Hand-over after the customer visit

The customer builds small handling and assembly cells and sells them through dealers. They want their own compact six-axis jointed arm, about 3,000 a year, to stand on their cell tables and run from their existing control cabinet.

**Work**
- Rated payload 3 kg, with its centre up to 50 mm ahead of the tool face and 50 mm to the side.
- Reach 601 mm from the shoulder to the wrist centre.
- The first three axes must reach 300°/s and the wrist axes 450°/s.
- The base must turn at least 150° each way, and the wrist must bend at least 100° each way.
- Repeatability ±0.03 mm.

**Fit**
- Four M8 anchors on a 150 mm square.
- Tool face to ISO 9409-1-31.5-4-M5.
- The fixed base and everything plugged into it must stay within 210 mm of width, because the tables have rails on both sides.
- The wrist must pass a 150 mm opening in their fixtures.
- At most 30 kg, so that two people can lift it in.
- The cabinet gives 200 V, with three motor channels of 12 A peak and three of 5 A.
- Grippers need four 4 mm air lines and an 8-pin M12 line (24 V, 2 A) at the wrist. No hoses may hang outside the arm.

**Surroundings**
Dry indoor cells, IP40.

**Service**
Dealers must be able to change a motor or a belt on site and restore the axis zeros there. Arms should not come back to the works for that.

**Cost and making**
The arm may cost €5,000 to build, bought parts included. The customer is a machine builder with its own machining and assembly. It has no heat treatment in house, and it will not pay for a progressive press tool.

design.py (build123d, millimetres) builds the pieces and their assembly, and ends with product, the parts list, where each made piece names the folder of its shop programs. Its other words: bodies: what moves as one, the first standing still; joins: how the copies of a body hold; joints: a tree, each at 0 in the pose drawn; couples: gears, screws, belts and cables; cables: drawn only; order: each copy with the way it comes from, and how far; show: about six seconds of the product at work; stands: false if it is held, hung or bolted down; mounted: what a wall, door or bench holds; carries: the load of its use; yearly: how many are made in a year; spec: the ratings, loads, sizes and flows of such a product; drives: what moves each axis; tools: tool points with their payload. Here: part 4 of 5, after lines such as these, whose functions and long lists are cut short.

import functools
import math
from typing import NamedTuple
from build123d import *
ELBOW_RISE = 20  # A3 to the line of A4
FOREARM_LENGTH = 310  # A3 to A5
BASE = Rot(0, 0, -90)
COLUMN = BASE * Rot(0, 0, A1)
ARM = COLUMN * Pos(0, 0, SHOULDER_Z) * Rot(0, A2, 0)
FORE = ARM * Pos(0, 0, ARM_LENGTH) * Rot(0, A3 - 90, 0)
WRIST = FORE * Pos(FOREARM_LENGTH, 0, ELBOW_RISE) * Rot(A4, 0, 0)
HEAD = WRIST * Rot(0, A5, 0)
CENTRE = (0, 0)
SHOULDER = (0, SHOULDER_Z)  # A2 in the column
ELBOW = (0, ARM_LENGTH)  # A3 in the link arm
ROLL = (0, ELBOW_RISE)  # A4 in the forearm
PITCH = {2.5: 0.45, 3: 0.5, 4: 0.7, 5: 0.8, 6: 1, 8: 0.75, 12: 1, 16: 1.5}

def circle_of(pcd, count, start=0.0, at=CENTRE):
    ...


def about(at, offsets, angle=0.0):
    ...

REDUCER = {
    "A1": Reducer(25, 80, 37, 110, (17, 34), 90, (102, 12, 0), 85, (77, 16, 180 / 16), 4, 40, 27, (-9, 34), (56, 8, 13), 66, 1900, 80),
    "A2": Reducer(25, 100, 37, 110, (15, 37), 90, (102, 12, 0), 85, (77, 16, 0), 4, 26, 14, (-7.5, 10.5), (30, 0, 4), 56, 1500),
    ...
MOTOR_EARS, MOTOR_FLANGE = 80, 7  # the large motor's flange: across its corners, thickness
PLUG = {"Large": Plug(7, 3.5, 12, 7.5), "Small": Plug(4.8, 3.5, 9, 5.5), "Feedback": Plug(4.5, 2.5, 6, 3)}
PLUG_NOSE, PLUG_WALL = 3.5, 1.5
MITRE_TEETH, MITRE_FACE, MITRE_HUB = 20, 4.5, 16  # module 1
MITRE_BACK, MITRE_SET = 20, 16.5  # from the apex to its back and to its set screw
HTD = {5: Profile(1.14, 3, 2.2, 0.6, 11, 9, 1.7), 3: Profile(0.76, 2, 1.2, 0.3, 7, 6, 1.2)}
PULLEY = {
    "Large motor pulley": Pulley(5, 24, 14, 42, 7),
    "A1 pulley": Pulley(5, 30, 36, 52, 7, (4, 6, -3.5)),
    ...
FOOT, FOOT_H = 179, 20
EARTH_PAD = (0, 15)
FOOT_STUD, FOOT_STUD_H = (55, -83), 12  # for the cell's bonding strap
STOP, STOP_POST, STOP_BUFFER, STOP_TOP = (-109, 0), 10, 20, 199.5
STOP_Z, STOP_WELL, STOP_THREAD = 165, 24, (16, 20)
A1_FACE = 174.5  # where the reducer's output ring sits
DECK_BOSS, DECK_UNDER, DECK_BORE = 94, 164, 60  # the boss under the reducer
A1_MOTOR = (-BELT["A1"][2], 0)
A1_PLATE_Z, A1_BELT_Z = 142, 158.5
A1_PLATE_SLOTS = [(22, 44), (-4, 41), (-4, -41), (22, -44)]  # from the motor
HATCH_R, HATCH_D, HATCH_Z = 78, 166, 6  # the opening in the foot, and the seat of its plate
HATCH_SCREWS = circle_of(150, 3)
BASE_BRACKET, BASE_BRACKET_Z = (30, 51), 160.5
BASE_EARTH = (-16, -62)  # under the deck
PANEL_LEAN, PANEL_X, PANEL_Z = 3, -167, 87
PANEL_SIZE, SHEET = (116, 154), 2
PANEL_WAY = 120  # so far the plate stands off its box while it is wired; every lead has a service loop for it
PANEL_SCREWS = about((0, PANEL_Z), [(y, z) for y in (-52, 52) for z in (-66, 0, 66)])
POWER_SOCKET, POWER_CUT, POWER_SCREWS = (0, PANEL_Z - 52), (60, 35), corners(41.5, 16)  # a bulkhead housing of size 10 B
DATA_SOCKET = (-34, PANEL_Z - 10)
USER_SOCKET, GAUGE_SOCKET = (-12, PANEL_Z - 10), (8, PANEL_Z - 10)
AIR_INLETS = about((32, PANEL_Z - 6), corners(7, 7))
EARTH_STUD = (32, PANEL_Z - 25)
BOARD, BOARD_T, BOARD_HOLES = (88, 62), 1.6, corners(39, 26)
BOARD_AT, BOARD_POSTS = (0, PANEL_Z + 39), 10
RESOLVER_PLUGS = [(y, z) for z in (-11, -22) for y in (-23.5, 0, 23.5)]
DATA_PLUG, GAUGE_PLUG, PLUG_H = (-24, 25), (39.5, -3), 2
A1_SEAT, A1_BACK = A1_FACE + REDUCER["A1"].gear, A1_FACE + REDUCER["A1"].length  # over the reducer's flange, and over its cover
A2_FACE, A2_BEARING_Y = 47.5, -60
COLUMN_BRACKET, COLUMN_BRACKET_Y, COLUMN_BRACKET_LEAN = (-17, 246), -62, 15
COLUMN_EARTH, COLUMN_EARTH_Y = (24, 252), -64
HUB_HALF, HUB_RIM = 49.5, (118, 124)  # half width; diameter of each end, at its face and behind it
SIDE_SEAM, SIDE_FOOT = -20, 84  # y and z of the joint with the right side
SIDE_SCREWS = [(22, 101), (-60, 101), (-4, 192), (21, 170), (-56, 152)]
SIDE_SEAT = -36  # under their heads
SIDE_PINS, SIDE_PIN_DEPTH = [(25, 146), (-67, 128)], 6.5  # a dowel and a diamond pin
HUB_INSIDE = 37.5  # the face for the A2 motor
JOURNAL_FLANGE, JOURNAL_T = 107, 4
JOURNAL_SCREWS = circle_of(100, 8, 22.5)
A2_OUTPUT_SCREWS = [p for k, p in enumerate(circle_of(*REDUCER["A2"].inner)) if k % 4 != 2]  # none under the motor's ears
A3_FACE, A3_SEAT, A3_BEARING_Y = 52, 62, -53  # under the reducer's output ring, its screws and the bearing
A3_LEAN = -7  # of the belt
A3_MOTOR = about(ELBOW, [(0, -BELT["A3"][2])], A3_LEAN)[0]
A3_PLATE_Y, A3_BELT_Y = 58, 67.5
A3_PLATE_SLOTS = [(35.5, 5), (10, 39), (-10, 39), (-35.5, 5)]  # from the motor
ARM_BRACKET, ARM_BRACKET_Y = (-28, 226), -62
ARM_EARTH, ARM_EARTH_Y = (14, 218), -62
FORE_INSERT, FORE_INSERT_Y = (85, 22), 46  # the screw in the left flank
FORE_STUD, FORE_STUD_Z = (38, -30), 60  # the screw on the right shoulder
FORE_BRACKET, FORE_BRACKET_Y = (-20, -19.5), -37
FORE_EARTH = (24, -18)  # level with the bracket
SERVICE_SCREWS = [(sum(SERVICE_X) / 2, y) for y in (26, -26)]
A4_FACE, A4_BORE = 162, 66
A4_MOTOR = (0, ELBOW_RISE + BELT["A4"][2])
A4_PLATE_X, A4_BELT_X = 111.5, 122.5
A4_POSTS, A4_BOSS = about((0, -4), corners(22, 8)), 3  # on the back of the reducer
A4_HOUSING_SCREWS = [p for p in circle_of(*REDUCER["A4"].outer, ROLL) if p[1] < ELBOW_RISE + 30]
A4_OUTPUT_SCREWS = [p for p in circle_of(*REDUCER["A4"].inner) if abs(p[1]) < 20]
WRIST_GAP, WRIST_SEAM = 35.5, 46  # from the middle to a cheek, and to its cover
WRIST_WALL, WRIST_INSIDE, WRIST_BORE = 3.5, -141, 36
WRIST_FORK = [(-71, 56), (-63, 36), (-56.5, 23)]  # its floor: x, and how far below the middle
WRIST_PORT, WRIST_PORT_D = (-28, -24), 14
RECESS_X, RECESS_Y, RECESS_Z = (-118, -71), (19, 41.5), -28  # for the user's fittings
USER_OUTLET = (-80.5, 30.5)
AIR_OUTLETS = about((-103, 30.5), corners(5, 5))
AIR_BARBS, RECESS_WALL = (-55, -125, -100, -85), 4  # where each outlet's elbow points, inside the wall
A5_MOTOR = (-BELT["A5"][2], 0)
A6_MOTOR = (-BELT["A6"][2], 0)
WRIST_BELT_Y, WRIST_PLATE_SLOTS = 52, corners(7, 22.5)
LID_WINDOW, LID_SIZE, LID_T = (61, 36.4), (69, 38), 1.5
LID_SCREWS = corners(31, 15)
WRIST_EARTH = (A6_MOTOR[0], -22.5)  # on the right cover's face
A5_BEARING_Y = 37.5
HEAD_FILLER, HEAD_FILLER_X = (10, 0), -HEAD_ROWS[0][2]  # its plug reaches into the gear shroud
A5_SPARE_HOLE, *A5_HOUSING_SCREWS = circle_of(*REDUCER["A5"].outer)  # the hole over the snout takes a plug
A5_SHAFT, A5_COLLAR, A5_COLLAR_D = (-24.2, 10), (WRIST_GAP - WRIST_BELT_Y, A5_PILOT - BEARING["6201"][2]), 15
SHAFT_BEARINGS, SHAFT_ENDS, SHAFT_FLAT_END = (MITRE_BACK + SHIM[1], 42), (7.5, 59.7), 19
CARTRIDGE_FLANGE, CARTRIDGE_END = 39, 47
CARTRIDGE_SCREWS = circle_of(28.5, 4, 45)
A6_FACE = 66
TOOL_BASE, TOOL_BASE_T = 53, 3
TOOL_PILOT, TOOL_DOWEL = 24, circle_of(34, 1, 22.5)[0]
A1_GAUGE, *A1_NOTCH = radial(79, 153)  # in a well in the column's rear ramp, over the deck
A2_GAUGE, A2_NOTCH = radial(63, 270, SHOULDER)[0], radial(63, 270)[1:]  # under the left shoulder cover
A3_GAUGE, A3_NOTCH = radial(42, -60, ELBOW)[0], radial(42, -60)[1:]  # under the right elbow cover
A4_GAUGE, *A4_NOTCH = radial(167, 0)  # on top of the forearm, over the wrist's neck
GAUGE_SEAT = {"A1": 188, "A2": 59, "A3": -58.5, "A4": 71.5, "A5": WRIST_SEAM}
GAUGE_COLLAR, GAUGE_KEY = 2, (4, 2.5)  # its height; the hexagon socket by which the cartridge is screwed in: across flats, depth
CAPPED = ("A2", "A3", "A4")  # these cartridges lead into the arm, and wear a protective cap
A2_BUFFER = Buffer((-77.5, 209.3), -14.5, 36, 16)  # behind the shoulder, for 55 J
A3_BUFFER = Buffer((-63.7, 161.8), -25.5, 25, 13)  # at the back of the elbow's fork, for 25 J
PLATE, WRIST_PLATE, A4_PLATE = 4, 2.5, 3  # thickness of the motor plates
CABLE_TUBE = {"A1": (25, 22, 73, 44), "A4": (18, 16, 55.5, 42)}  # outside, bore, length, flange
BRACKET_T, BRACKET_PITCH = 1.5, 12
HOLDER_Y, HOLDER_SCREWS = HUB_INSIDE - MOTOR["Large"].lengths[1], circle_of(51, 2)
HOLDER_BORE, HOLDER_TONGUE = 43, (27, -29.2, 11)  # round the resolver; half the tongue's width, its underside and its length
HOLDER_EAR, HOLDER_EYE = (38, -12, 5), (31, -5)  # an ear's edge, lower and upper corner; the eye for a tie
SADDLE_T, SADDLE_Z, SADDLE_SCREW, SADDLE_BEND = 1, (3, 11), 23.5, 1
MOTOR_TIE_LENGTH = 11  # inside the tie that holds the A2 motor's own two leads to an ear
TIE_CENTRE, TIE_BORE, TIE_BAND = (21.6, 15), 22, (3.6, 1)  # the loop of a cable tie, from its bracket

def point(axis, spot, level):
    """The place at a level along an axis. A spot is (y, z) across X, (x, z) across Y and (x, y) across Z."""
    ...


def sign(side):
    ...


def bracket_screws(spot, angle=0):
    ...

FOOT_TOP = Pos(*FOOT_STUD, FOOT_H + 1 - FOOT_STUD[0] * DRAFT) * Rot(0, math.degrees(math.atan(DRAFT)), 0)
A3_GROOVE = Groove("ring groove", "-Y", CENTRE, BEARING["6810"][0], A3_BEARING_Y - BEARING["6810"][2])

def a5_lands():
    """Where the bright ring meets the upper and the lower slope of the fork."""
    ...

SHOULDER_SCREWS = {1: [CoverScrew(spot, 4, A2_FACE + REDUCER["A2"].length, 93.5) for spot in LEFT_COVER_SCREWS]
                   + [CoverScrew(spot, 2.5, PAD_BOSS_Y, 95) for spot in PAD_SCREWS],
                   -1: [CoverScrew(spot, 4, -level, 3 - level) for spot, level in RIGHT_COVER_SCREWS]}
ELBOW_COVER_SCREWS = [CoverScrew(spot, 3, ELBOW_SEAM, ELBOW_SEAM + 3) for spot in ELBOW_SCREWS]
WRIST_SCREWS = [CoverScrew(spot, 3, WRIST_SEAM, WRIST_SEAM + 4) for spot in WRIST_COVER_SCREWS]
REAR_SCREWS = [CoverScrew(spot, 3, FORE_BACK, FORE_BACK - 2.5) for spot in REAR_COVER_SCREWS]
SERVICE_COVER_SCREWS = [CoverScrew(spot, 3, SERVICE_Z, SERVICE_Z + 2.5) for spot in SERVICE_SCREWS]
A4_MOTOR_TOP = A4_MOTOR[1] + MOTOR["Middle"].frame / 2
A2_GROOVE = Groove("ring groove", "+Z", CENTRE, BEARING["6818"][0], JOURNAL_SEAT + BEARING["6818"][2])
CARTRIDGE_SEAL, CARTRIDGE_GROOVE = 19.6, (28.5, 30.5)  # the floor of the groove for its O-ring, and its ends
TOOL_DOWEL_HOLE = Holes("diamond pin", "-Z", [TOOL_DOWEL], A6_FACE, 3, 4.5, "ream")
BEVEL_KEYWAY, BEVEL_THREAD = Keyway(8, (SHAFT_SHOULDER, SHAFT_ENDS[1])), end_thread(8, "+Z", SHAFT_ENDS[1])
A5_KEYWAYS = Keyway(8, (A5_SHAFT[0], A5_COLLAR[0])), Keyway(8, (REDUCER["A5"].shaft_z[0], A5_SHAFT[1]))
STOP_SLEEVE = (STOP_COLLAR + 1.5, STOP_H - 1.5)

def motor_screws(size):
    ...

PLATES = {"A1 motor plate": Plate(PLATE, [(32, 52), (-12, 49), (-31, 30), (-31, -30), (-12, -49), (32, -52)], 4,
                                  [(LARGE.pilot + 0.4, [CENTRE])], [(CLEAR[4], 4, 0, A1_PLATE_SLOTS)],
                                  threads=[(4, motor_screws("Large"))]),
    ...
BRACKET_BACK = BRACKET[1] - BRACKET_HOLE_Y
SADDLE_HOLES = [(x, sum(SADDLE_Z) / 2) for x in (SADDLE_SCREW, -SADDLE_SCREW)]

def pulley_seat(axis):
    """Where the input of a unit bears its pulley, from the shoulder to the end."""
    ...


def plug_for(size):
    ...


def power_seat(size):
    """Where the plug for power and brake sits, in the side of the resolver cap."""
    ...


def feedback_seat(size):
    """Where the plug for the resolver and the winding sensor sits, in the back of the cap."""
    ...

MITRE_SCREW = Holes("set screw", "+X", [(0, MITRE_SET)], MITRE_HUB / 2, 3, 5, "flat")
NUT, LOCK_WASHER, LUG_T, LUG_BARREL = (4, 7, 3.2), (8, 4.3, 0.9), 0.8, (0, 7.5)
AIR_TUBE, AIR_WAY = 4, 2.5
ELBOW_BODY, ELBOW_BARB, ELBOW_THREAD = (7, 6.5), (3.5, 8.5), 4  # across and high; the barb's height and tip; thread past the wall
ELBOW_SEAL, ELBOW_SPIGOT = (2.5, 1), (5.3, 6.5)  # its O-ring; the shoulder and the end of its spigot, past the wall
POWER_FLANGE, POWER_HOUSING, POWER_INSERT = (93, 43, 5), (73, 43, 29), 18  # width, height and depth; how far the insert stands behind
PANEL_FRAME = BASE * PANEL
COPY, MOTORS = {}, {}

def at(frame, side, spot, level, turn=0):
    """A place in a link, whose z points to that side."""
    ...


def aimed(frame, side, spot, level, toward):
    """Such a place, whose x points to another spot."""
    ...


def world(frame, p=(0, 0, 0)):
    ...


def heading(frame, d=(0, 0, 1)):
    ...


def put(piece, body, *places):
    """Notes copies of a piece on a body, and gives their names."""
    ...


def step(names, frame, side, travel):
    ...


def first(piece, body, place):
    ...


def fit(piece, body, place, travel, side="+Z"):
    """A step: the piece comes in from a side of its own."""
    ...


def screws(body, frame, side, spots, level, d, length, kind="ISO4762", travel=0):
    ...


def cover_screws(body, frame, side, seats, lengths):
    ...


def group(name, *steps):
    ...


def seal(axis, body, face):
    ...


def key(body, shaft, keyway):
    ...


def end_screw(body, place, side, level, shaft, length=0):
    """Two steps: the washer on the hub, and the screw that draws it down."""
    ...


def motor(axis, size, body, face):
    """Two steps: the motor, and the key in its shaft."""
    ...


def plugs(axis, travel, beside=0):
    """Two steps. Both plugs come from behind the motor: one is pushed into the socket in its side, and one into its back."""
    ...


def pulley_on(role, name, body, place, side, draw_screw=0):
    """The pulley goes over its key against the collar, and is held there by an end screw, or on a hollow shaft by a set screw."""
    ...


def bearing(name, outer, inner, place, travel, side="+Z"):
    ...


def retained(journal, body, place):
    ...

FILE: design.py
# the earth studs: the body, the place, and the lead and the turn of each lug
EARTH_STUDS = {"connector plate": ("base", at(PANEL_FRAME, "+X", EARTH_STUD, PANEL_X), {"earth 1": 90}),
               "base": ("base", at(BASE, "-Z", BASE_EARTH, DECK_UNDER), {"earth 2": 0}),
               "column": ("column", at(COLUMN, "-Y", COLUMN_EARTH, COLUMN_EARTH_Y), {"earth 3": -45, "earth 4": -150}),
               "link arm": ("link arm", at(ARM, "-Y", ARM_EARTH, ARM_EARTH_Y), {"earth 4": -90, "earth 5": 180}),
               "forearm": ("forearm", at(FORE, "+Y", FORE_EARTH, FORE_BRACKET_Y), {"earth 5": 150, "earth 6": 30}),
               "wrist": ("wrist", at(WRIST, "-Y", WRIST_EARTH, -WRIST_SEAM), {"earth 6": 0})}
LUGS = {}


def earth(stud, length=8, kind="ISO7380", travel=12):
    """One or two lugs on a serrated washer, under a screw of their own. The wrist's lug points inward, through the window."""
    body, place, turns = EARTH_STUDS[stud]
    steps, inward = [fit("Lock washer M4", body, place, travel)], stud == "wrist"
    for k, (lead, turn) in enumerate(turns.items()):
        LUGS[stud, lead] = place * Pos(0, 0, LOCK_WASHER[2] + (k + inward) * LUG_T) * Rot(0, 180 * inward, turn)
        steps.append(step(put("Earth lug", body, LUGS[stud, lead]), place, "+Z", travel))
    return *steps, screws(body, place, "+Z", [CENTRE], LOCK_WASHER[2] + len(turns) * LUG_T, 4, length, kind, travel + 2)


GAUGES = {}


def gauge(axis, body, frame, side, spot, travel=14):
    place = at(frame, side, spot, GAUGE_SEAT[axis])
    on = fit("Mastering cartridge", body, place, travel)
    GAUGES[axis] = on["put"][0], body, place, travel
    return on


def gauge_cap(axis):
    """It goes on once the axis is mastered."""
    cartridge, body, place, travel = GAUGES[axis]
    on = fit("Protective cap", body, place * Pos(0, 0, GAUGE_COLLAR), travel)
    COPY[f"{axis} cap"] = [*on["put"], cartridge]
    return on


BRACKETS = {"base": at(BASE, "-Z", BASE_BRACKET, BASE_BRACKET_Z),
            "column": at(COLUMN, "-Y", COLUMN_BRACKET, COLUMN_BRACKET_Y, 180 + COLUMN_BRACKET_LEAN),
            "forearm": at(FORE, "+Y", FORE_BRACKET, FORE_BRACKET_Y, 180),
            "link arm": at(ARM, "-Y", ARM_BRACKET, ARM_BRACKET_Y, -90)}
TIES = BRACKETS | {"base": BRACKETS["base"] * Pos(0, 2 * BRACKET_BACK - BRACKET_T) * Rot(0, 0, 180)}


def bracket(body, travel=40):
    on = fit("Cable bracket", body, BRACKETS[body], travel)
    if body == "forearm":  # it goes in through the bore for the A3 reducer
        on = {"put": on["put"],
              "path": [heading(FORE, move) for move in ((0, 5, 0), (-FORE_BRACKET[0], 0, -FORE_BRACKET[1]), (0, travel, 0))]}
    return on, screws(body, BRACKETS[body], "+Z", bracket_screws(CENTRE), BRACKET_T, 3, 8, travel=travel)


def axis_1():
    unit = REDUCER["A1"]
    face = at(BASE, "+Z", CENTRE, A1_FACE)
    turned_face = at(COLUMN, "+Z", CENTRE, A1_FACE)
    drive = at(BASE, "+Z", A1_MOTOR, A1_PLATE_Z - PLATE)
    stud = BASE * FOOT_TOP
    gear = {"put": put("A1 reducer housing", "column", turned_face) + put("A1 reducer output", "base", face)
            + put("A1 reducer input", "A1 input", face)}
    return [first("Base", "base", BASE),
            screws("base", BASE, "+X", [EARTH_PAD], FOOT / 2 + 0.5, 3, 6, "ISO7380"),
            screws("base", stud, "+Z", [CENTRE], FOOT_STUD_H, 4, 20, "ISO4026", 12),
            fit("Lock washer M4", "base", stud, 14),
            *(fit("Nut M4", "base", stud * Pos(0, 0, LOCK_WASHER[2] + k * NUT[2]), 14) for k in range(2)),
            *bracket("base", 170),
            *earth("base", travel=170),
            group("A1 unit", gear, seal("A1", "base", face), fit("A1 cable tube", "column", at(COLUMN, "-Z", CENTRE, A1_BACK), 80, "-Z"),
                  key("A1 input", face, pulley_seat("A1")), *pulley_on("A1 driven", "A1 pulley", "A1 input", at(BASE, "-Z", CENTRE, A1_BELT_Z), "+Z")),
            group("column", first("Column", "column", COLUMN), step(["@A1 unit"], COLUMN, "-Z", 40),
                  screws("column", COLUMN, "-Z", circle_of(*unit.outer), A1_FACE + unit.flange_z[0], 4, 25),
                  gauge("A1", "column", COLUMN, "+Z", A1_GAUGE, 50), gauge("A2", "column", COLUMN, "+Y", A2_GAUGE, 40),
                  fit("A2 buffer", "column", COLUMN * A2_BUFFER.frame, 25), *bracket("column"),
                  *earth("column", travel=40)),
            step(["@column"], BASE, "+Z", 70),
            screws("base", BASE, "-Z", circle_of(*unit.inner), DECK_UNDER, 4, 16, travel=180),
            # the belt rides up on the motor's pulley, and slips over the other one from below
            group("A1 motor", *motor("A1", "Large", "base", drive),
                  *pulley_on("A1 driver", "Large motor pulley", "A1 rotor", at(BASE, "+Z", A1_MOTOR, A1_BELT_Z - HTD[5].width), "+Z"),
                  fit("A1 motor plate", "base", drive, 30),
                  screws("base", drive, "-Z", motor_screws("Large"), -MOTOR_FLANGE, 4, 12),
                  fit("A1 belt", "base", at(BASE, "+Z", A1_MOTOR, A1_BELT_Z - 10), 20)),
            {"put": ["@A1 motor"], "path": [heading(BASE, move) for move in ((0, 0, -12), (8, 0, 0), (0, 0, -14), (16, 0, 0), (0, 0, -145))]},
            screws("base", BASE, "-Z", about(A1_MOTOR, A1_PLATE_SLOTS), A1_PLATE_Z - PLATE, 4, 12, travel=155),
            *plugs("A1", 35)]


def axis_2():
    unit = REDUCER["A2"]
    face = at(ARM, "+Y", CENTRE, A2_FACE)
    drive = at(ARM, "+Y", CENTRE, HUB_INSIDE, 180)
    gear = {"put": put("A2 reducer housing", "column", at(COLUMN, "+Y", SHOULDER, A2_FACE)) + put("A2 reducer output", "link arm", face)
            + put("A2 reducer input", "A2 rotor", face * Rot(0, 0, 180))}
    return [fit("Link arm", "link arm", ARM, 160),
            fit("A3 buffer", "link arm", ARM * A3_BUFFER.frame, 25),
            group("A2 unit", gear, seal("A2", "link arm", face)),
            step(["@A2 unit"], ARM, "+Y", 55),
            screws("column", COLUMN, "+Y", circle_of(*unit.outer, SHOULDER), A2_FACE + unit.length, 4, 30),
            screws("link arm", ARM, "-Y", A2_OUTPUT_SCREWS, HUB_INSIDE, 4, 16, travel=150),
            fit("Shoulder journal", "link arm", at(ARM, "-Y", CENTRE, -HUB_HALF), 55),
            screws("link arm", ARM, "-Y", JOURNAL_SCREWS, -HUB_HALF - JOURNAL_T, 3, 10),
            bearing("6818", "column", "link arm", at(ARM, "-Y", CENTRE, A2_BEARING_Y), 40),
            retained(A2_GROOVE.journal, "link arm", at(ARM, "-Y", CENTRE, -HUB_HALF - A2_GROOVE.level)),
            # through the access hole, the wave generator is turned to meet the key, and then screwed to the shaft
            group("A2 motor", *motor("A2", "Large", "link arm", drive)),
            step(["@A2 motor"], ARM, "-Y", 165),
            screws("link arm", drive, "-Z", motor_screws("Large"), -MOTOR_FLANGE, 4, 16),
            *end_screw("A2 rotor", face, "+Z", unit.shaft_z[1], unit.hollow),
            fit("Sealing cap", "column", at(COLUMN, "+Y", SHOULDER, A2_FACE + unit.length - unit.hub[2]), 10),
            *plugs("A2", 35)]


def axis_3():
    unit = REDUCER["A3"]
    face = at(ARM, "-Y", ELBOW, A3_FACE)
    drive = at(ARM, "+Y", A3_MOTOR, A3_PLATE_Y, 180 - A3_LEAN)
    gear = {"put": put("A3 reducer housing", "forearm", at(FORE, "-Y", CENTRE, A3_FACE)) + put("A3 reducer output", "link arm", face)
            + put("A3 reducer input", "A3 input", face)}
    return [group("A3 unit", gear, seal("A3", "link arm", face)),
            group("forearm", first("Forearm", "forearm", FORE), *bracket("forearm", 95), *earth("forearm", travel=95),
                  step(["@A3 unit"], FORE, "+Y", 38),
                  screws("forearm", FORE, "+Y", circle_of(*unit.outer), A3_FACE - unit.flange_z[0], 3, 20),
                  screws("forearm", FORE, "+Y", [FORE_INSERT], FORE_INSERT_Y, 5, 6),
                  screws("forearm", FORE, "+Z", [FORE_STUD], FORE_STUD_Z, 6, 8, travel=20)),
            step(["@forearm"], ARM, "-Y", 120),
            screws("link arm", ARM, "+Y", circle_of(*unit.inner, ELBOW), A3_SEAT, 3, 16),
            fit("Dowel 4x12", "link arm", at(ARM, "-Y", SIDE_PINS[0], SIDE_SEAM + 6), 10),
            fit("Diamond pin 4x12", "link arm", aimed(ARM, "-Y", SIDE_PINS[1], SIDE_SEAM + SIDE_PIN_DEPTH, SIDE_PINS[0]), 10),
            fit("Arm side", "link arm", ARM, 60, "-Y"),
            screws("link arm", ARM, "-Y", SIDE_SCREWS, SIDE_SEAT, 5, 25),
            bearing("6810", "link arm", "forearm", at(ARM, "-Y", ELBOW, A3_BEARING_Y), 25),
            retained(A3_GROOVE.journal, "forearm", at(FORE, "-Y", CENTRE, A3_GROOVE.level)),
            *bracket("link arm"),
            *earth("link arm", travel=20),
            gauge("A3", "link arm", ARM, "-Y", A3_GAUGE, 25),
            group("A3 motor", *motor("A3", "Large", "link arm", drive),
                  *pulley_on("A3 driver", "Large motor pulley", "A3 rotor", drive * Pos(0, 0, A3_BELT_Y - A3_PLATE_Y), "+Z"),
                  fit("A3 motor plate", "link arm", at(ARM, "-Y", A3_MOTOR, A3_PLATE_Y + PLATE, A3_LEAN), 30, "-Z"),
                  screws("link arm", drive, "-Z", motor_screws("Large"), -MOTOR_FLANGE, 4, 12, "ISO7380")),
            {"put": ["@A3 motor"], "path": [heading(ARM * Rot(0, -A3_LEAN, 0), move) for move in ((0, 0, 1), (0, 150, 0))]},
            key("A3 input", face, pulley_seat("A3")),
            fit("A3 belt", "link arm", at(ARM, "-Y", A3_MOTOR, A3_BELT_Y + 10, 90 + A3_LEAN), 25, "-Z"),
            *pulley_on("A3 driven", "Large motor pulley", "A3 input", at(ARM, "-Y", ELBOW, A3_BELT_Y + HTD[5].width), "-Z"),
            screws("link arm", ARM, "+Y", about(A3_MOTOR, A3_PLATE_SLOTS, A3_LEAN), A3_PLATE_Y + PLATE, 4, 10),
            *plugs("A3", 25)]


ELBOWS = [at(WRIST, "+Z", spot, RECESS_Z + RECESS_WALL, angle) for spot, angle in zip(AIR_OUTLETS, AIR_BARBS)]

def axis_4():
    unit = REDUCER["A4"]
    face = at(FORE, "-X", ROLL, A4_FACE, 180)
    back = A4_FACE - REDUCER["A4"].length
    turned_face = at(WRIST, "-X", CENTRE, A4_FACE - FOREARM_LENGTH)
    drive = at(FORE, "+X", A4_MOTOR, A4_PLATE_X - A4_PLATE, 180)
    posts = about(ROLL, A4_POSTS)
    gear = {"put": put("A4 reducer housing", "forearm", face) + put("A4 reducer output", "wrist", turned_face)
            + put("A4 reducer input", "A4 input", face * Rot(0, 0, 90))}
    return [group("A4 motor", *motor("A4", "Middle", "forearm", drive),
                  fit("A4 motor plate", "forearm", at(FORE, "+X", ROLL, A4_PLATE_X - A4_PLATE), 20),
                  screws("forearm", drive, "+Z", motor_screws("Middle"), A4_PLATE, 3, 8, "ISO7380"),
                  *pulley_on("A4 driver", "Small motor pulley", "A4 rotor", at(FORE, "+X", A4_MOTOR, A4_BELT_X - HTD[3].width, 180), "+Z")),
            group("A4 unit", gear, key("A4 input", face * Rot(0, 0, 90), pulley_seat("A4")),
                  *pulley_on("A4 driven", "A4 pulley", "A4 input", at(FORE, "-X", ROLL, A4_BELT_X, -90), "+Z"),
                  fit("A4 belt", "forearm", at(FORE, "+X", A4_MOTOR, A4_BELT_X - 6.5, -90), 15, "-Z"),
                  step(put("Spacer M3x15", "forearm", *(at(FORE, "-X", spot, back - A4_BOSS) for spot in posts)), FORE, "-X", 10),
                  step(["@A4 motor"], FORE, "-X", 25), screws("forearm", FORE, "-X", posts, A4_PLATE_X - A4_PLATE, 3, 8),
                  fit("A4 cable tube", "wrist", turned_face, 62, "-Z"), seal("A4", "wrist", turned_face)),
            {"put": ["@A4 unit"], "path": [heading(FORE, move) for move in ((33, 0, 0), (0, 0, -4), (135, 0, 0))]},
            screws("forearm", FORE, "+X", A4_HOUSING_SCREWS, A4_FACE - unit.flange_z[0], 3, 20),
            *plugs("A4", 100, 16),
            group("wrist housing", first("Wrist housing", "wrist", WRIST),
                  fit("User outlet", "wrist", at(WRIST, "-Z", USER_OUTLET, RECESS_Z), 30),
                  gauge("A5", "wrist", WRIST, "+Y", WRIST_PORT), *earth("wrist"),
                  fit("A5 buffer", "wrist", WRIST * a5_lands()[0], 10),
                  fit("Cable bush", "wrist", at(WRIST, "+X", CENTRE, A4_FACE - FOREARM_LENGTH), 15, "-Z")),
            step(["@wrist housing"], WRIST, "+X", 35),
            gauge("A4", "forearm", FORE, "+Z", A4_GAUGE),
            screws("wrist", WRIST, "+X", A4_OUTPUT_SCREWS, WRIST_INSIDE, 3, 12, travel=105),
            *({"put": put("Air elbow", "wrist", place), "path": [heading(WRIST, move) for move in ((0, 0, 20), (0, 35, 0))]}
              for place in ELBOWS[::-1]),
            step(put("O-ring 2.5x1", "wrist", *(at(WRIST, "-Z", spot, RECESS_Z - ELBOW_SPIGOT[0] - 0.5) for spot in AIR_OUTLETS)), WRIST, "-Z", 25),
            step(put("Air fitting", "wrist", *(at(WRIST, "-Z", spot, RECESS_Z) for spot in AIR_OUTLETS)), WRIST, "-Z", 30),
            fit("Wrist lid", "wrist", at(WRIST, "+X", CENTRE, WRIST_FORK[-1][0]), 100),
            step(put("Lid screw", "wrist", *(at(WRIST, "+X", spot, WRIST_FORK[-1][0] + LID_T) for spot in LID_SCREWS)), WRIST, "+X", 10)]


def wrist_motor(axis, side, spot, *driven):
    """The motor on its plate, the belt, the second pulley into the belt, and last the screws that keep it taut."""
    level, turn = sign(side) * WRIST_SEAM, 180 * (side == "+Y")
    seat, drive = at(WRIST, side, spot, level), at(WRIST, side, spot, level, turn)
    return [group(f"{axis} motor", *motor(axis, "Small", "wrist", drive), fit("Wrist motor plate", "wrist", seat, 20),
                  screws("wrist", drive, "+Z", motor_screws("Small"), WRIST_PLATE, 3, 8, "ISO7380"),
                  *pulley_on(f"{axis} driver", "Small motor pulley", f"{axis} rotor", drive * Pos(0, 0, WRIST_BELT_Y - WRIST_SEAM), "+Z")),
            step([f"@{axis} motor"], WRIST, side, 90),
            fit(f"{axis} belt", "wrist", at(WRIST, side, spot, sign(side) * (WRIST_BELT_Y + 0.5)), 15),
            *pulley_on(f"{axis} driven", *driven),
            screws("wrist", seat, "+Z", WRIST_PLATE_SLOTS, WRIST_PLATE, 3, 8, "ISO7380"),
            *plugs(axis, 30)]


def bevel_unit(name, carrier, body, place, turn):
    """A shaft in its two bearings, drawn up against them by its mitre gear and the shim that sets it."""
    shaft = place * Rot(0, 0, turn)
    steps = [first(carrier, "head", place),
             bearing("688", "head", body, place * Pos(0, 0, SHAFT_BEARINGS[0]), 10, "-Z"),
             bearing("688", "head", body, place * Pos(0, 0, SHAFT_BEARINGS[1]), 20),
             fit("Bevel shaft", body, shaft, 55),
             fit("Mitre shim", body, shaft * Pos(0, 0, MITRE_BACK), 15, "-Z"),
             fit("Mitre gear", body, shaft, 15, "-Z"),
             screws(body, shaft, "+X", MITRE_SCREW.spots, 7.5, 3, 4, "ISO4026"),
             key(body, shaft, BEVEL_KEYWAY)]
    if carrier == "Bevel cartridge":
        steps.insert(1, fit("O-ring 19.5", "head", place * Pos(0, 0, sum(CARTRIDGE_GROOVE) / 2), 12, "-Z"))
    return group(name, *steps)


def axis_5():
    unit = REDUCER["A5"]
    face = at(WRIST, "+Y", CENTRE, -WRIST_GAP)
    turned_face = at(HEAD, "+Y", CENTRE, -WRIST_GAP)
    gear = {"put": put("A5 reducer housing", "head", turned_face) + put("A5 reducer output", "wrist", face)
            + put("A5 reducer input", "A5 input", face)}
    return [group("A5 unit", gear, seal("A5", "wrist", face)),
            group("head", first("Head", "head", HEAD), fit("Gear shroud", "head", at(HEAD, "+Y", CENTRE, 0), 62, "-Z"),
                  screws("head", HEAD, "-X", [HEAD_FILLER], HEAD_FILLER_X + 0.5, 6, 25, "ISO4026"),
                  step(["@A5 unit"], HEAD, "-Y", 28),
                  screws("head", HEAD, "-Y", A5_HOUSING_SCREWS, unit.flange_z[0] - WRIST_GAP, 3, 20),
                  fit("Sealing plug", "head", at(HEAD, "-Y", A5_SPARE_HOLE, unit.flange_z[0] - WRIST_GAP), 18)),
            # the head goes in close to the left cheek, which spares the O-ring; the shaft's bearing centres it before it is screwed down
            {"put": ["@head"], "path": [heading(WRIST, move) for move in ((0, 0.6, 0), (90, 0, 0))]},
            group("A5 shaft", first("A5 shaft", "A5 input", face), bearing("6201", "wrist", "A5 input", face * Pos(0, 0, A5_COLLAR[1]), 25),
                  *(key("A5 input", face, keyway) for keyway in A5_KEYWAYS)),
            step(["@A5 shaft"], WRIST, "-Y", 30),
            screws("wrist", WRIST, "-Y", circle_of(*unit.inner), -WRIST_SEAM, 3, 16),
            *wrist_motor("A5", "-Y", A5_MOTOR, "A5 pulley", "A5 input", at(WRIST, "+Y", CENTRE, -WRIST_BELT_Y - HTD[3].width), "-Z", 40)]


def axis_6():
    unit = REDUCER["A6"]
    face = at(HEAD, "-X", CENTRE, A6_FACE)
    across = at(HEAD, "+Y", CENTRE, 0)
    along = at(HEAD, "+X", CENTRE, 0)
    tooth = 360 / MITRE_TEETH
    gear = put("A6 reducer housing", "head", face) + put("A6 reducer output", "flange", face)
    gear += put("A6 reducer input", "A6 input", face * Rot(0, 0, -tooth / 2))
    return [bearing("6807", "wrist", "head", at(HEAD, "+Y", CENTRE, A5_BEARING_Y), 15),
            bevel_unit("cross shaft", "Bevel cartridge", "A6 cross shaft", across, 0),
            step(["@cross shaft"], HEAD, "+Y", 50),
            screws("head", HEAD, "+Y", CARTRIDGE_SCREWS, CARTRIDGE_END, 3, 20),
            *wrist_motor("A6", "+Y", A6_MOTOR, "Small motor pulley", "A6 cross shaft", at(HEAD, "-Y", CENTRE, WRIST_BELT_Y + HTD[3].width), "-Z"),
            bevel_unit("bright ring", "Bright ring", "A6 input", along, tooth / 2),
            step(["@bright ring"], HEAD, "+X", 50),
            step(gear, HEAD, "+X", 25),
            screws("head", HEAD, "+X", circle_of(*unit.outer), A6_FACE - unit.flange_z[0], 3, 20),
            *end_screw("A6 input", face, "-Z", unit.shaft_z[0], unit.hollow),
            seal("A6", "flange", face * Pos(0, 0, 2)),
            # the pin is pressed in on the bench, with the tool face on an anvil, and slips into the reducer
            group("tool flange", first("Tool flange", "flange", along),
                  fit("Diamond pin 3x8", "flange", aimed(HEAD, "-X", TOOL_DOWEL, A6_FACE + TOOL_DOWEL_HOLE.depth, CENTRE), 10)),
            step(["@tool flange"], HEAD, "+X", 10),
            screws("flange", HEAD, "+X", circle_of(*unit.inner), A6_FACE + TOOL_BASE_T, 2.5, 8)]


def bulkhead(piece, lock, spots):
    outside, inside = ([at(PANEL_FRAME, side, spot, level) for spot in spots] for side, level in (("-X", PANEL_X - SHEET), ("+X", PANEL_X)))
    return step(put(piece, "base", *outside), PANEL_FRAME, "-X", 20), step(put(lock, "base", *inside), PANEL_FRAME, "+X", 20)


HOLDER = at(ARM, "-Y", CENTRE, HOLDER_Y)


def harness_clamp():
    """It is closed on the harness at its mark, outside the robot, and then screwed to the A2 motor."""
    return [group("harness clamp", first("Harness holder", "link arm", HOLDER), fit("Harness liner", "link arm", HOLDER, 15, "-Y"),
                  fit("Harness saddle", "link arm", HOLDER, 15, "-Y"),
                  screws("link arm", HOLDER, "-Y", SADDLE_HOLES, HOLDER_TONGUE[1] - SADDLE_T, 3, 4, "ISO7380"),
                  {"put": put("Motor tie", "link arm", HOLDER), "in_place": "tied"}),
            step(["@harness clamp"], HOLDER, "+Z", 45),
            screws("link arm", HOLDER, "+Z", HOLDER_SCREWS, BRACKET_T, 3, 8, "ISO7380", 35)]


def closing():
    panel, outer, posts = PANEL_FRAME, PANEL_X - SHEET, about(BOARD_AT, BOARD_HOLES)
    steps = [*({"put": put("Cable tie", body, place), "in_place": "tied"} for body, place in TIES.items()),
             *harness_clamp(),
             group("connector plate", first("Connector plate", "base", at(panel, "+X", (0, PANEL_Z), outer)),
                   fit("Power socket", "base", at(panel, "-X", POWER_SOCKET, outer, 180), 25),
                   screws("base", panel, "+X", about(POWER_SOCKET, POWER_SCREWS), PANEL_X, 4, 6, "ISO7380"),
                   *bulkhead("Gauge socket", "Lock nut M12", [GAUGE_SOCKET]),
                   *bulkhead("Data socket", "Lock nut M16", [DATA_SOCKET]), *bulkhead("User socket", "Lock nut M12", [USER_SOCKET]),
                   *bulkhead("Air bulkhead", "Lock nut M8", AIR_INLETS), *earth("connector plate", 12, "ISO4762"),
                   fit("Nut M4", "base", at(panel, "-X", EARTH_STUD, outer), 14),
                   step(put("Spacer M3x10", "base", *(at(panel, "+X", spot, PANEL_X) for spot in posts)), panel, "+X", 10),
                   screws("base", panel, "-X", posts, outer, 3, 6, "ISO7380"),
                   fit("Resolver board", "base", at(panel, "+X", BOARD_AT, PANEL_X + BOARD_POSTS), 15),
                   screws("base", panel, "+X", posts, PANEL_X + BOARD_POSTS + BOARD_T, 3, 6, "ISO7380")),
             step(["@connector plate"], panel, "-X", PANEL_WAY),
             screws("base", panel, "-X", PANEL_SCREWS, outer, 4, 8, "ISO7380"),
             fit("Bottom plate", "base", at(BASE, "-Z", CENTRE, HATCH_Z), 12),
             screws("base", BASE, "-Z", HATCH_SCREWS, HATCH_Z - SHEET, 4, 8, "ISO7380"),
             *(gauge_cap(axis) for axis in CAPPED)]
    for name, side in (("Left", "+Y"), ("Right", "-Y")):
        steps += [fit(f"{name} shoulder cover", "column", COLUMN, 55, side),
                  *cover_screws("column", COLUMN, side, SHOULDER_SCREWS[sign(side)], {4: 16 if side == "+Y" else 10, 2.5: 16}),
                  fit(f"{name} elbow cover", "link arm", ARM, 30, side),
                  *cover_screws("link arm", ARM, side, ELBOW_COVER_SCREWS, {3: 10}),
                  fit(f"{name} wrist cover", "wrist", WRIST, 25, side),
                  *cover_screws("wrist", WRIST, side, WRIST_SCREWS, {3: 10})]
    steps += [fit("Rear cover", "forearm", FORE, 15, "-X"),
              *cover_screws("forearm", FORE, "-X", REAR_SCREWS, {3: 8}),
              fit("Thermal pad", "forearm", FORE * Pos(0, 0, A4_MOTOR_TOP), 15),
              fit("Service cover", "forearm", FORE, 20),
              screws("forearm", FORE, "+Z", SERVICE_SCREWS, SERVICE_COVER_SCREWS[0].seat, 3, 8, "ISO7380")]
    stop = at(BASE, "+Z", STOP, STOP_Z)
    return steps + [fit("Stop post", "base", stop, 35), fit("Stop buffer", "base", stop * Pos(0, 0, STOP_SLEEVE[0]), 35)]


ORDER = [*axis_1(), *axis_2(), *axis_3(), *axis_4(), *axis_5(), *axis_6(), *closing()]

# ======================================================================== harness
AIR = [f"air {k}" for k in (1, 2, 3, 4)]
CABLE_D = {"power 1": 6, "power 2": 6, "power 3": 6, "power 4": 4, "power 5": 4, "power 6": 4, **{f"resolver {k}": 3 for k in range(1, 7)},
           "user": 4, **dict.fromkeys(AIR, AIR_TUBE), "data": 4, "gauge": 3, **{f"earth {k}": 3 for k in range(1, 7)}}
CABLE_COLOURS = {"power": "orange rubber", "resolver": "green rubber", "user": "black rubber", "air": "blue plastic",
                 "data": "green rubber", "gauge": "black rubber", "earth": "green-yellow plastic"}
TO_WRIST = ["power 5", "resolver 5", "power 6", "resolver 6", "user", *AIR]
TO_FOREARM = ["power 4", "resolver 4", *TO_WRIST]
TO_ARM = ["power 3", "resolver 3", *TO_FOREARM]
SERVICE_LOOP = (14, 54, 33.5, 28)  # x and y of its ends, its lowest z, and its radius
CLAMP_LEVEL = -33.7  # the middle of the harness in its clamp


def ring(radius, names, start=0, sweep=360):
    """Cables side by side round the inside of a circle."""
    total, lay, done = sum(CABLE_D[name] for name in names), {}, 0
    for name in names:
        d = CABLE_D[name]
        lay[name] = circle_of(2 * radius - d, 1, start + sweep * (done + d / 2) / total)[0]
        done += d
    return lay


def band(names, level=0, shift=0):
    """Cables side by side in a row."""
    edges = [sum(CABLE_D[name] + 0.2 for name in names[:k]) for k in range(len(names) + 1)]
    return {name: ((a + b - edges[-1]) / 2 + shift, level) for name, a, b in zip(names, edges, edges[1:])}


def lone(name):
    return {name: CENTRE}


def pair(k):
    return band([f"power {k}", f"resolver {k}"])


def powered(k):
    """The last station of a motor's power lead: it enters a large plug from the side across from the latch, and a small one along the motor."""
    size, body, face = MOTORS[f"A{k}"]
    p = PLUG[plug_for(size)]
    out = Vector(-p.half - PLUG_WALL, 0, 0) if size == "Large" else Vector(0, 0, p.thick + PLUG_WALL)
    return body, face * power_seat(size), Vector(0, p.lead, 0) + out, -out, (0, 1, 0), lone(f"power {k}")


def fed_back(k, way):
    """The last station of a resolver's lead: it enters its plug from one of the two long sides."""
    size, body, face = MOTORS[f"A{k}"]
    p = PLUG["Feedback"]
    out = Vector(0, 0, way * (p.thick + PLUG_WALL))
    return body, face * feedback_seat(size), Vector(0, p.lead, 0) + out, -out, (0, 1, 0), lone(f"resolver {k}")


def lugged(stud, lead, way=-1):
    """The last station of an earth lead, or its first, in the barrel of its lug."""
    return EARTH_STUDS[stud][0], LUGS[stud, lead], point("Z", LUG_BARREL, 7), (0, 0, way), (1, 0, 0), lone(lead)


def without(lay, *names):
    return {name: spot for name, spot in lay.items() if name not in names}


def service_loop(lay):
    """An S of two half circles, which rises in the drum to the base's tie."""
    x, y, low, radius = SERVICE_LOOP
    for k in range(9):
        way, turns = (1, k) if k <= 4 else (-1, k - 4)
        c, s = math.cos(math.radians(45 * turns)), math.sin(math.radians(45 * turns))
        yield "base", BASE, (x + way * radius * s, y, low + radius * (2 - way - c)), (way * c, 0, s), (0, 1, 0), lay


def stations():
    """The harness from the connector plate on: body, frame, middle, heading, the way across, and how the cables lie there."""
    x, y, z, panel = (1, 0, 0), (0, 1, 0), (0, 0, 1), PANEL_FRAME
    core, rim = ring(4.5, ["resolver 4", "power 4", "resolver 3", "resolver 2"]), [*TO_WRIST[3::-1], "power 3", "power 2", "user", *AIR]
    trunk, loop = ring(10.6, [*rim, "earth 3"], 20) | core, ring(10, [*rim, "earth 4"], 20) | core
    hub = band(TO_ARM[:8], 2.1) | band([*TO_ARM[8:], "earth 4"], -2.1)
    clamped = band(TO_ARM[:8], 1.6) | band([*TO_ARM[8:], "earth 4"], -1.6, 1.5) | {"power 3": (hub["power 3"][0], 0.7)}
    motor_tied = ((HOLDER_EYE[0] + 1 + HOLDER_EAR[0]) / 2, HOLDER_EYE[1], (BRACKET_T + MOTOR_TIE_LENGTH) / 2)
    flat, elbow = without(hub, "power 3", "resolver 3"), ring(9, [*TO_FOREARM[:-1], "earth 5"]) | lone(AIR[3])
    turn = without(elbow, "power 4", "resolver 4", "earth 5")
    roll = ring(7.6, ["power 6", "power 5", "resolver 5", "user", "earth 6", AIR[0], AIR[2], AIR[1], "resolver 6"], 45) | lone(AIR[3])
    board, tied = PANEL_X + BOARD_POSTS + BOARD_T + PLUG_H, point("X", TIE_CENTRE, 0)
    under = band(["user", AIR[0], AIR[3], AIR[2], AIR[1]])
    return [("base", panel, point("X", POWER_SOCKET, PANEL_X - SHEET + POWER_INSERT), x, y,
             band(["earth 2", *(f"power {k}" for k in range(1, 7)), "earth 3", "earth 1"])),
            ("base", panel, point("X", BOARD_AT, board), x, y,
             {f"resolver {k + 1}": spot for k, spot in enumerate(RESOLVER_PLUGS)} | {"data": DATA_PLUG, "gauge": GAUGE_PLUG}),
            ("base", panel, point("X", CENTRE, PANEL_X + 8), x, y, dict(zip(AIR, AIR_INLETS)) | {"user": USER_SOCKET}),
            ("base", panel, (-118, -29, 114), (0, 0, -1), y, lone("data")),
            ("base", panel, point("X", DATA_SOCKET, PANEL_X + 8), (-1, 0, 0), y, lone("data")),
            ("base", panel, (-130, 22, 96), (0, -0.5, -0.85), x, lone("gauge")),
            ("base", panel, point("X", GAUGE_SOCKET, PANEL_X + 8), (-1, 0, 0), y, lone("gauge")),
            ("base", panel, (-131, 26, 49), z, x, lone("earth 1")),
            lugged("connector plate", "earth 1"),
            # The service loops: with the plate drawn off its box, every lead still has slack, and the trunk 60 mm.
            ("base", BASE, (-70, -44, 47), (0.95, -0.2, -0.15), z, lone("earth 2")),
            ("base", BASE, (20, -58, 45), (1, 0.1, 0.3), y, lone("earth 2")),
            ("base", BASE, (24, -60, 88), (-1, -0.2, 0.5), y, lone("earth 2")),
            ("base", BASE, (-12, -68, 120), (-0.4, -0.1, 1), y, lone("earth 2")),
            lugged("base", "earth 2"),
            ("base", BASE, (-75, -40, 100), (0.9, -0.1, -0.35), y, lone("resolver 1")),
            ("base", BASE, (20, -40, 66), (1, 0, -0.6), y, lone("resolver 1")),
            ("base", BASE, (22, -38, 24), (-1, 0, -0.5), y, lone("resolver 1")),
            ("base", BASE, (-40, -28, 12), (-0.8, 0.6, -0.1), z, lone("resolver 1")),
            fed_back(1, -1),
            ("base", BASE, (-118, -38, 37), (0.7, -0.7, -0.1), z, lone("power 1")),
            ("base", BASE, (-82, -40, 31), (0.75, 0.65, -0.15), z, lone("power 1")),
            ("base", BASE, (-77, -7, 26), (-0.55, 0.85, -0.1), z, lone("power 1")),
            ("base", BASE, (-138, 14, 29), (-0.55, 0.8, 0.15), z, lone("power 1")),
            ("base", BASE, (-138, 41, 34), (0.55, 0.8, 0.15), z, lone("power 1")),
            ("base", BASE, (-97, 48, 36), (0.95, -0.3, -0.1), z, lone("power 1")),
            powered(1),
            ("base", BASE, (-69.5, 41, 77), (0.75, 0.5, -0.4), (-0.4, 0.9, 0.3), trunk),
            *service_loop(trunk),
            ("base", TIES["base"], tied, (-1, 0, 0), y, trunk),
            ("base", BASE, (48, 51, 142), (0.85, -0.4, -0.35), y, trunk),
            ("base", BASE, (66, 18, 118), (-0.1, -0.7, -0.7), x, trunk),
            ("base", BASE, (35, -2, 86), (-1, 0, 0), (0, -1, 0), trunk),
            ("base", BASE, (0, 0, 122), z, (0, -1, 0), trunk),
            ("column", COLUMN, (0, 0, 205), z, (0.4, 1, 0), trunk),
            ("column", COLUMN, (21, -21.5, 229), (0.65, -0.75, 0), (0, 0, -1), trunk),
            ("column", COLUMN, (21, -63, 228), (-0.7, -0.75, -0.1), (-0.7, 0.6, 0.3), without(trunk, "earth 3")),
            ("column", COLUMN, (19, -82, 238), (0.2, -0.65, 0.7), x, lone("earth 3")),
            ("column", COLUMN, (25, -84, 251), (0.5, 0.4, 0.75), y, lone("earth 3")),
            lugged("column", "earth 3"),
            lugged("column", "earth 4", 1),
            ("column", COLUMN, (17, -88, 239), (-0.85, -0.15, -0.5), y, lone("earth 4")),
            # A2: a free loop from the column's tie to the clamp on the motor, which swings in the room behind the right shoulder cover.
            # Its leads are 184 to 219 long, and their ends are 137 apart at most.
            ("column", TIES["column"], tied, x, (0, -1, 0), loop),
            ("column", COLUMN, (-44.5, -66.5, 219), (-0.8, 0.35, 0.5), (0.5, 0, 0.9), loop),
            ("column", COLUMN, (-51, -69, 265.5), (0.8, -0.35, 0.5), (-0.5, -0.8, 0.3), loop),
            ("column", COLUMN, (-23, -80.5, 261), (0.8, -0.15, -0.6), (-0.3, -1, -0.1), loop),
            ("column", COLUMN, (-10.5, -83.5, 257), (0.95, -0.25, 0), (-0.3, -1, -0.1), loop),
            ("link arm", ARM, (-1, -86, -37.5), (0.15, 0.75, 0.65), (-1, 0.2, 0.1), clamped),
            ("link arm", ARM, (13, -86, -42), (0.8, -0.05, 0.6), (-0.4, 0.7, 0.6), pair(2)),
            ("link arm", HOLDER, motor_tied, (0, 1, -0.1), (0, 0, -1), pair(2)),
            ("link arm", ARM, (31, -79, 23), (-0.55, -0.25, 0.8), y, lone("power 2")),
            powered(2),
            ("link arm", ARM, (25, -88, 16), (-0.7, -0.4, 0.6), y, lone("resolver 2")),
            ("link arm", ARM, (12, -92, 19), (-0.95, -0.15, -0.2), y, lone("resolver 2")),
            fed_back(2, 1),
            *(("link arm", HOLDER, (0, CLAMP_LEVEL, level), (0, 0, -1), (-1, 0, 0), clamped) for level in SADDLE_Z[::-1]),
            ("link arm", ARM, (-4, -38, -37), (-0.3, 1, -0.1), (-1, 0, 0), hub),
            ("link arm", ARM, (-31, -17, -35), (-0.8, 0.2, 0.55), (0, -1, 0), hub),
            ("link arm", ARM, (-48, -16, 10), (0.15, 0, 1), (0, -1, 0), hub),
            ("link arm", ARM, (-22, -24, 64), (0.3, -0.2, 1), (1, -0.4, 0), hub),
            ("link arm", ARM, (-18, -42, 107), (0, -0.7, 0.7), x, flat),
            ("link arm", ARM, (-18, -81, 146), z, x, flat),
            ("link arm", ARM, (10, -52, 122), (0.15, -0.4, 0.9), y, lone("power 3")),
            ("link arm", ARM, (15, -61, 163), z, y, lone("power 3")),
            powered(3),
            ("link arm", ARM, (1, -48, 112), (0, -0.8, 0.6), y, lone("resolver 3")),
            ("link arm", ARM, (-10, -70, 130), (-0.6, -0.2, 0.7), y, lone("resolver 3")),
            fed_back(3, -1),
            ("link arm", ARM, (22, -84, 196), (0.2, 0, 1), y, lone("earth 4")),
            lugged("link arm", "earth 4"),
            lugged("link arm", "earth 5", 1),
            ("link arm", ARM, (17, -84, 198), (0.1, -0.2, -1), y, lone("earth 5")),
            ("link arm", ARM, (8, -85, 187), (-1, 0.1, 0), y, lone("earth 5")),
            ("link arm", TIES["link arm"], tied, (-1, 0, 0), y, elbow),
            ("link arm", ARM, (-3, -82, 262), z, x, elbow),
            ("forearm", FORE, (0, -50, 0), y, x, elbow),
            ("forearm", FORE, (14, -19, -5), (0.7, 0, -0.7), y, lone("earth 5")),
            lugged("forearm", "earth 5"),
            lugged("forearm", "earth 6", 1),
            ("forearm", FORE, (48, -10, -17), (1, 0.3, 0.2), y, lone("earth 6")),
            ("forearm", FORE, (25, -31, 0), (1, 0.05, 0.2), y, lone("power 4")),
            ("forearm", FORE, (49, -15, 15), (-0.05, 0.85, 0.55), x, lone("power 4")),
            powered(4),
            ("forearm", FORE, (8, -16, 12), (0.3, 0.65, 0.65), x, lone("resolver 4")),
            fed_back(4, 1),
            # A4: from its tie the harness loops back through the elbow, and has 260 mm to twist in before the wrist's bush.
            ("forearm", TIES["forearm"], tied, x, (0, 0, -1), turn),
            ("forearm", FORE, (-37.5, -13, -3), (-0.5, 0.7, -0.5), (-0.7, -0.6, -0.2), turn),
            ("forearm", FORE, (-2.5, 13.5, -34), (1, -0.15, -0.05), (0, 0.3, -0.9), turn),
            ("forearm", FORE, (30, 3, -23), (1, -0.05, 0.1), y, without(roll, "earth 6")),
            ("forearm", FORE, (69, 0, -2), (0.8, 0, 0.6), y, roll),
            ("forearm", FORE, (A4_FACE - CABLE_TUBE["A4"][2], 0, ELBOW_RISE), x, y, roll),
            ("wrist", WRIST, (-144, 0, 0), x, y, roll),
            ("wrist", WRIST, (-124, -5, 21), (0.3, -0.1, 0.9), y, pair(5)),
            ("wrist", WRIST, (-100, -6, 34), (1, 0, 0), y, pair(5)),
            powered(5),
            ("wrist", WRIST, (-80, 28, 30), (0.2, 0.9, -0.3), x, lone("resolver 5")),
            fed_back(5, 1),
            ("wrist", WRIST, (-126, 9, 19), (0.4, 0, 0.9), y, pair(6)),
            ("wrist", WRIST, (-114, -1, 29), (0.6, -0.8, 0), x, pair(6)),
            powered(6),
            ("wrist", WRIST, (-110, -31, 30.5), (0, -0.95, -0.3), x, lone("resolver 6")),
            fed_back(6, 1),
            ("wrist", WRIST, (-124, -21, -13), (0.7, -0.6, -0.3), z, lone("earth 6")),
            lugged("wrist", "earth 6"),
            ("wrist", WRIST, (-125, -6, -17), (0.5, 0.2, -0.8), y, under),
            ("wrist", WRIST, (-119, 11, -22), (0.3, 0.9, -0.1), x, lone(AIR[1])),
            ("wrist", WRIST, (-118, 3, -23), (0.8, 0.6, -0.2), x, lone(AIR[2])),
            ("wrist", WRIST, (-108, -17, -29), (1, 0, 0.1), y, lone("user")),
            ("wrist", WRIST, point("Z", USER_OUTLET, RECESS_Z + 7.5), y, x, lone("user")),
            ("wrist", WRIST, (-108, -9, -27), (1, 0, 0), y, lone(AIR[0])),
            ("wrist", WRIST, (-88, 14, -20.5), y, x, lone(AIR[0])),
            ("wrist", WRIST, (-111, -2, -26), (0.9, 0.4, 0), y, lone(AIR[3])),
            *(("wrist", place, (ELBOW_BARB[1] - 1, 0, ELBOW_BARB[0]), (-1, 0, 0), y, lone(name)) for name, place in zip(AIR, ELBOWS))]


def harness():
    through = {name: [] for name in CABLE_D}
    for body, frame, middle, way, across, lay in stations():
        way = Vector(way).normalized()
        v = way.cross(Vector(across)).normalized()
        for name, (a, b) in lay.items():
            through[name].append([body, world(frame, Vector(middle) + v.cross(way) * a + v * b), heading(frame, way)])
    return [{"d": CABLE_D[name], "finish": CABLE_COLOURS[name.split()[0]], "through": points} for name, points in through.items()]


# ======================================================================== the list of pieces
A356 = "aluminium A356"
STEEL = "alloy steel 42CrMo4"
ALLOY = "aluminium 6061-T6"
PLASTIC = "PC-ABS V0"
SHEET_STEEL = "mild steel S235"
WHITE, GREY = "#f2f2f0 paint", "#6b6a66 paint"
MADE = {"Base": (A356, GREY),
        **dict.fromkeys(("Column", "Link arm", "Arm side", "Forearm", "Wrist housing", "Head"), (A356, WHITE)),
        **dict.fromkeys([f"{side} {link} cover" for link in ("shoulder", "elbow", "wrist") for side in ("Left", "Right")] + ["Rear cover"],
                        (PLASTIC, "#f2f2f0 plastic")),
        "Service cover": ("aluminium A380", WHITE),
        **dict.fromkeys((*PULLEY, "Bevel cartridge"), (ALLOY, "aluminium")),
        **dict.fromkeys(("Bright ring", "Mastering cartridge"), ("stainless steel 303", "stainless steel")),
        **dict.fromkeys(("Tool flange", "Stop post", "Shoulder journal"), (STEEL, "blackened steel")),
        **dict.fromkeys(("Bevel shaft", "A5 shaft"), (STEEL, "steel")),
        **dict.fromkeys(("A1 cable tube", "A4 cable tube"), ("acetal (POM)", "white plastic")),
        "Stop buffer": ("TPU", "black plastic"),
        **dict.fromkeys((*PLATES, "Cable bracket"), (SHEET_STEEL, "zinc steel")),
        "Wrist lid": (SHEET_STEEL, WHITE),
        "Resolver board": ("FR4", "green plastic"),
        "Gear shroud": ("PA6-GF30", "black plastic"),
        **dict.fromkeys(("Harness holder", "Harness saddle"), (SHEET_STEEL, "zinc steel"))}

# thread, length of the stud, across flats, barrel, height, bore
FITTINGS = {"Data socket": (16, 10, 19, 18, 14, 14), "User socket": (12, 10, 14, 13, 12, 9.5), "User outlet": (12, 5.5, 14, 13, 14, 9.5),
            "Gauge socket": (12, 10, 14, 13, 10, 8.5), "Air bulkhead": (8, 10, 10, 9, 10, AIR_TUBE)}
# thread, across flats, height
LOCK_NUTS = {"Lock nut M16": (16, 19, 3), "Lock nut M12": (12, 15, 2.5), "Lock nut M8": (8, 10, 3)}


def thread(d, a, b, male=False):
    return {"male": male, "d": d, "pitch": PITCH[d], "from": list(a), "to": list(b)}


def threads(*features):
    return [thread(h.d, point(h.side, spot, h.face), point(h.side, spot, h.face - sign(h.side) * h.depth)) for h in features
            for spot in h.spots]


def bought(name, material, finish, grams, *tapped_holes):
    entry = {"bought": name, "material": material, "finish": finish, "grams": round(grams, 2)}
    return entry | {"threads": list(tapped_holes)} if tapped_holes else entry
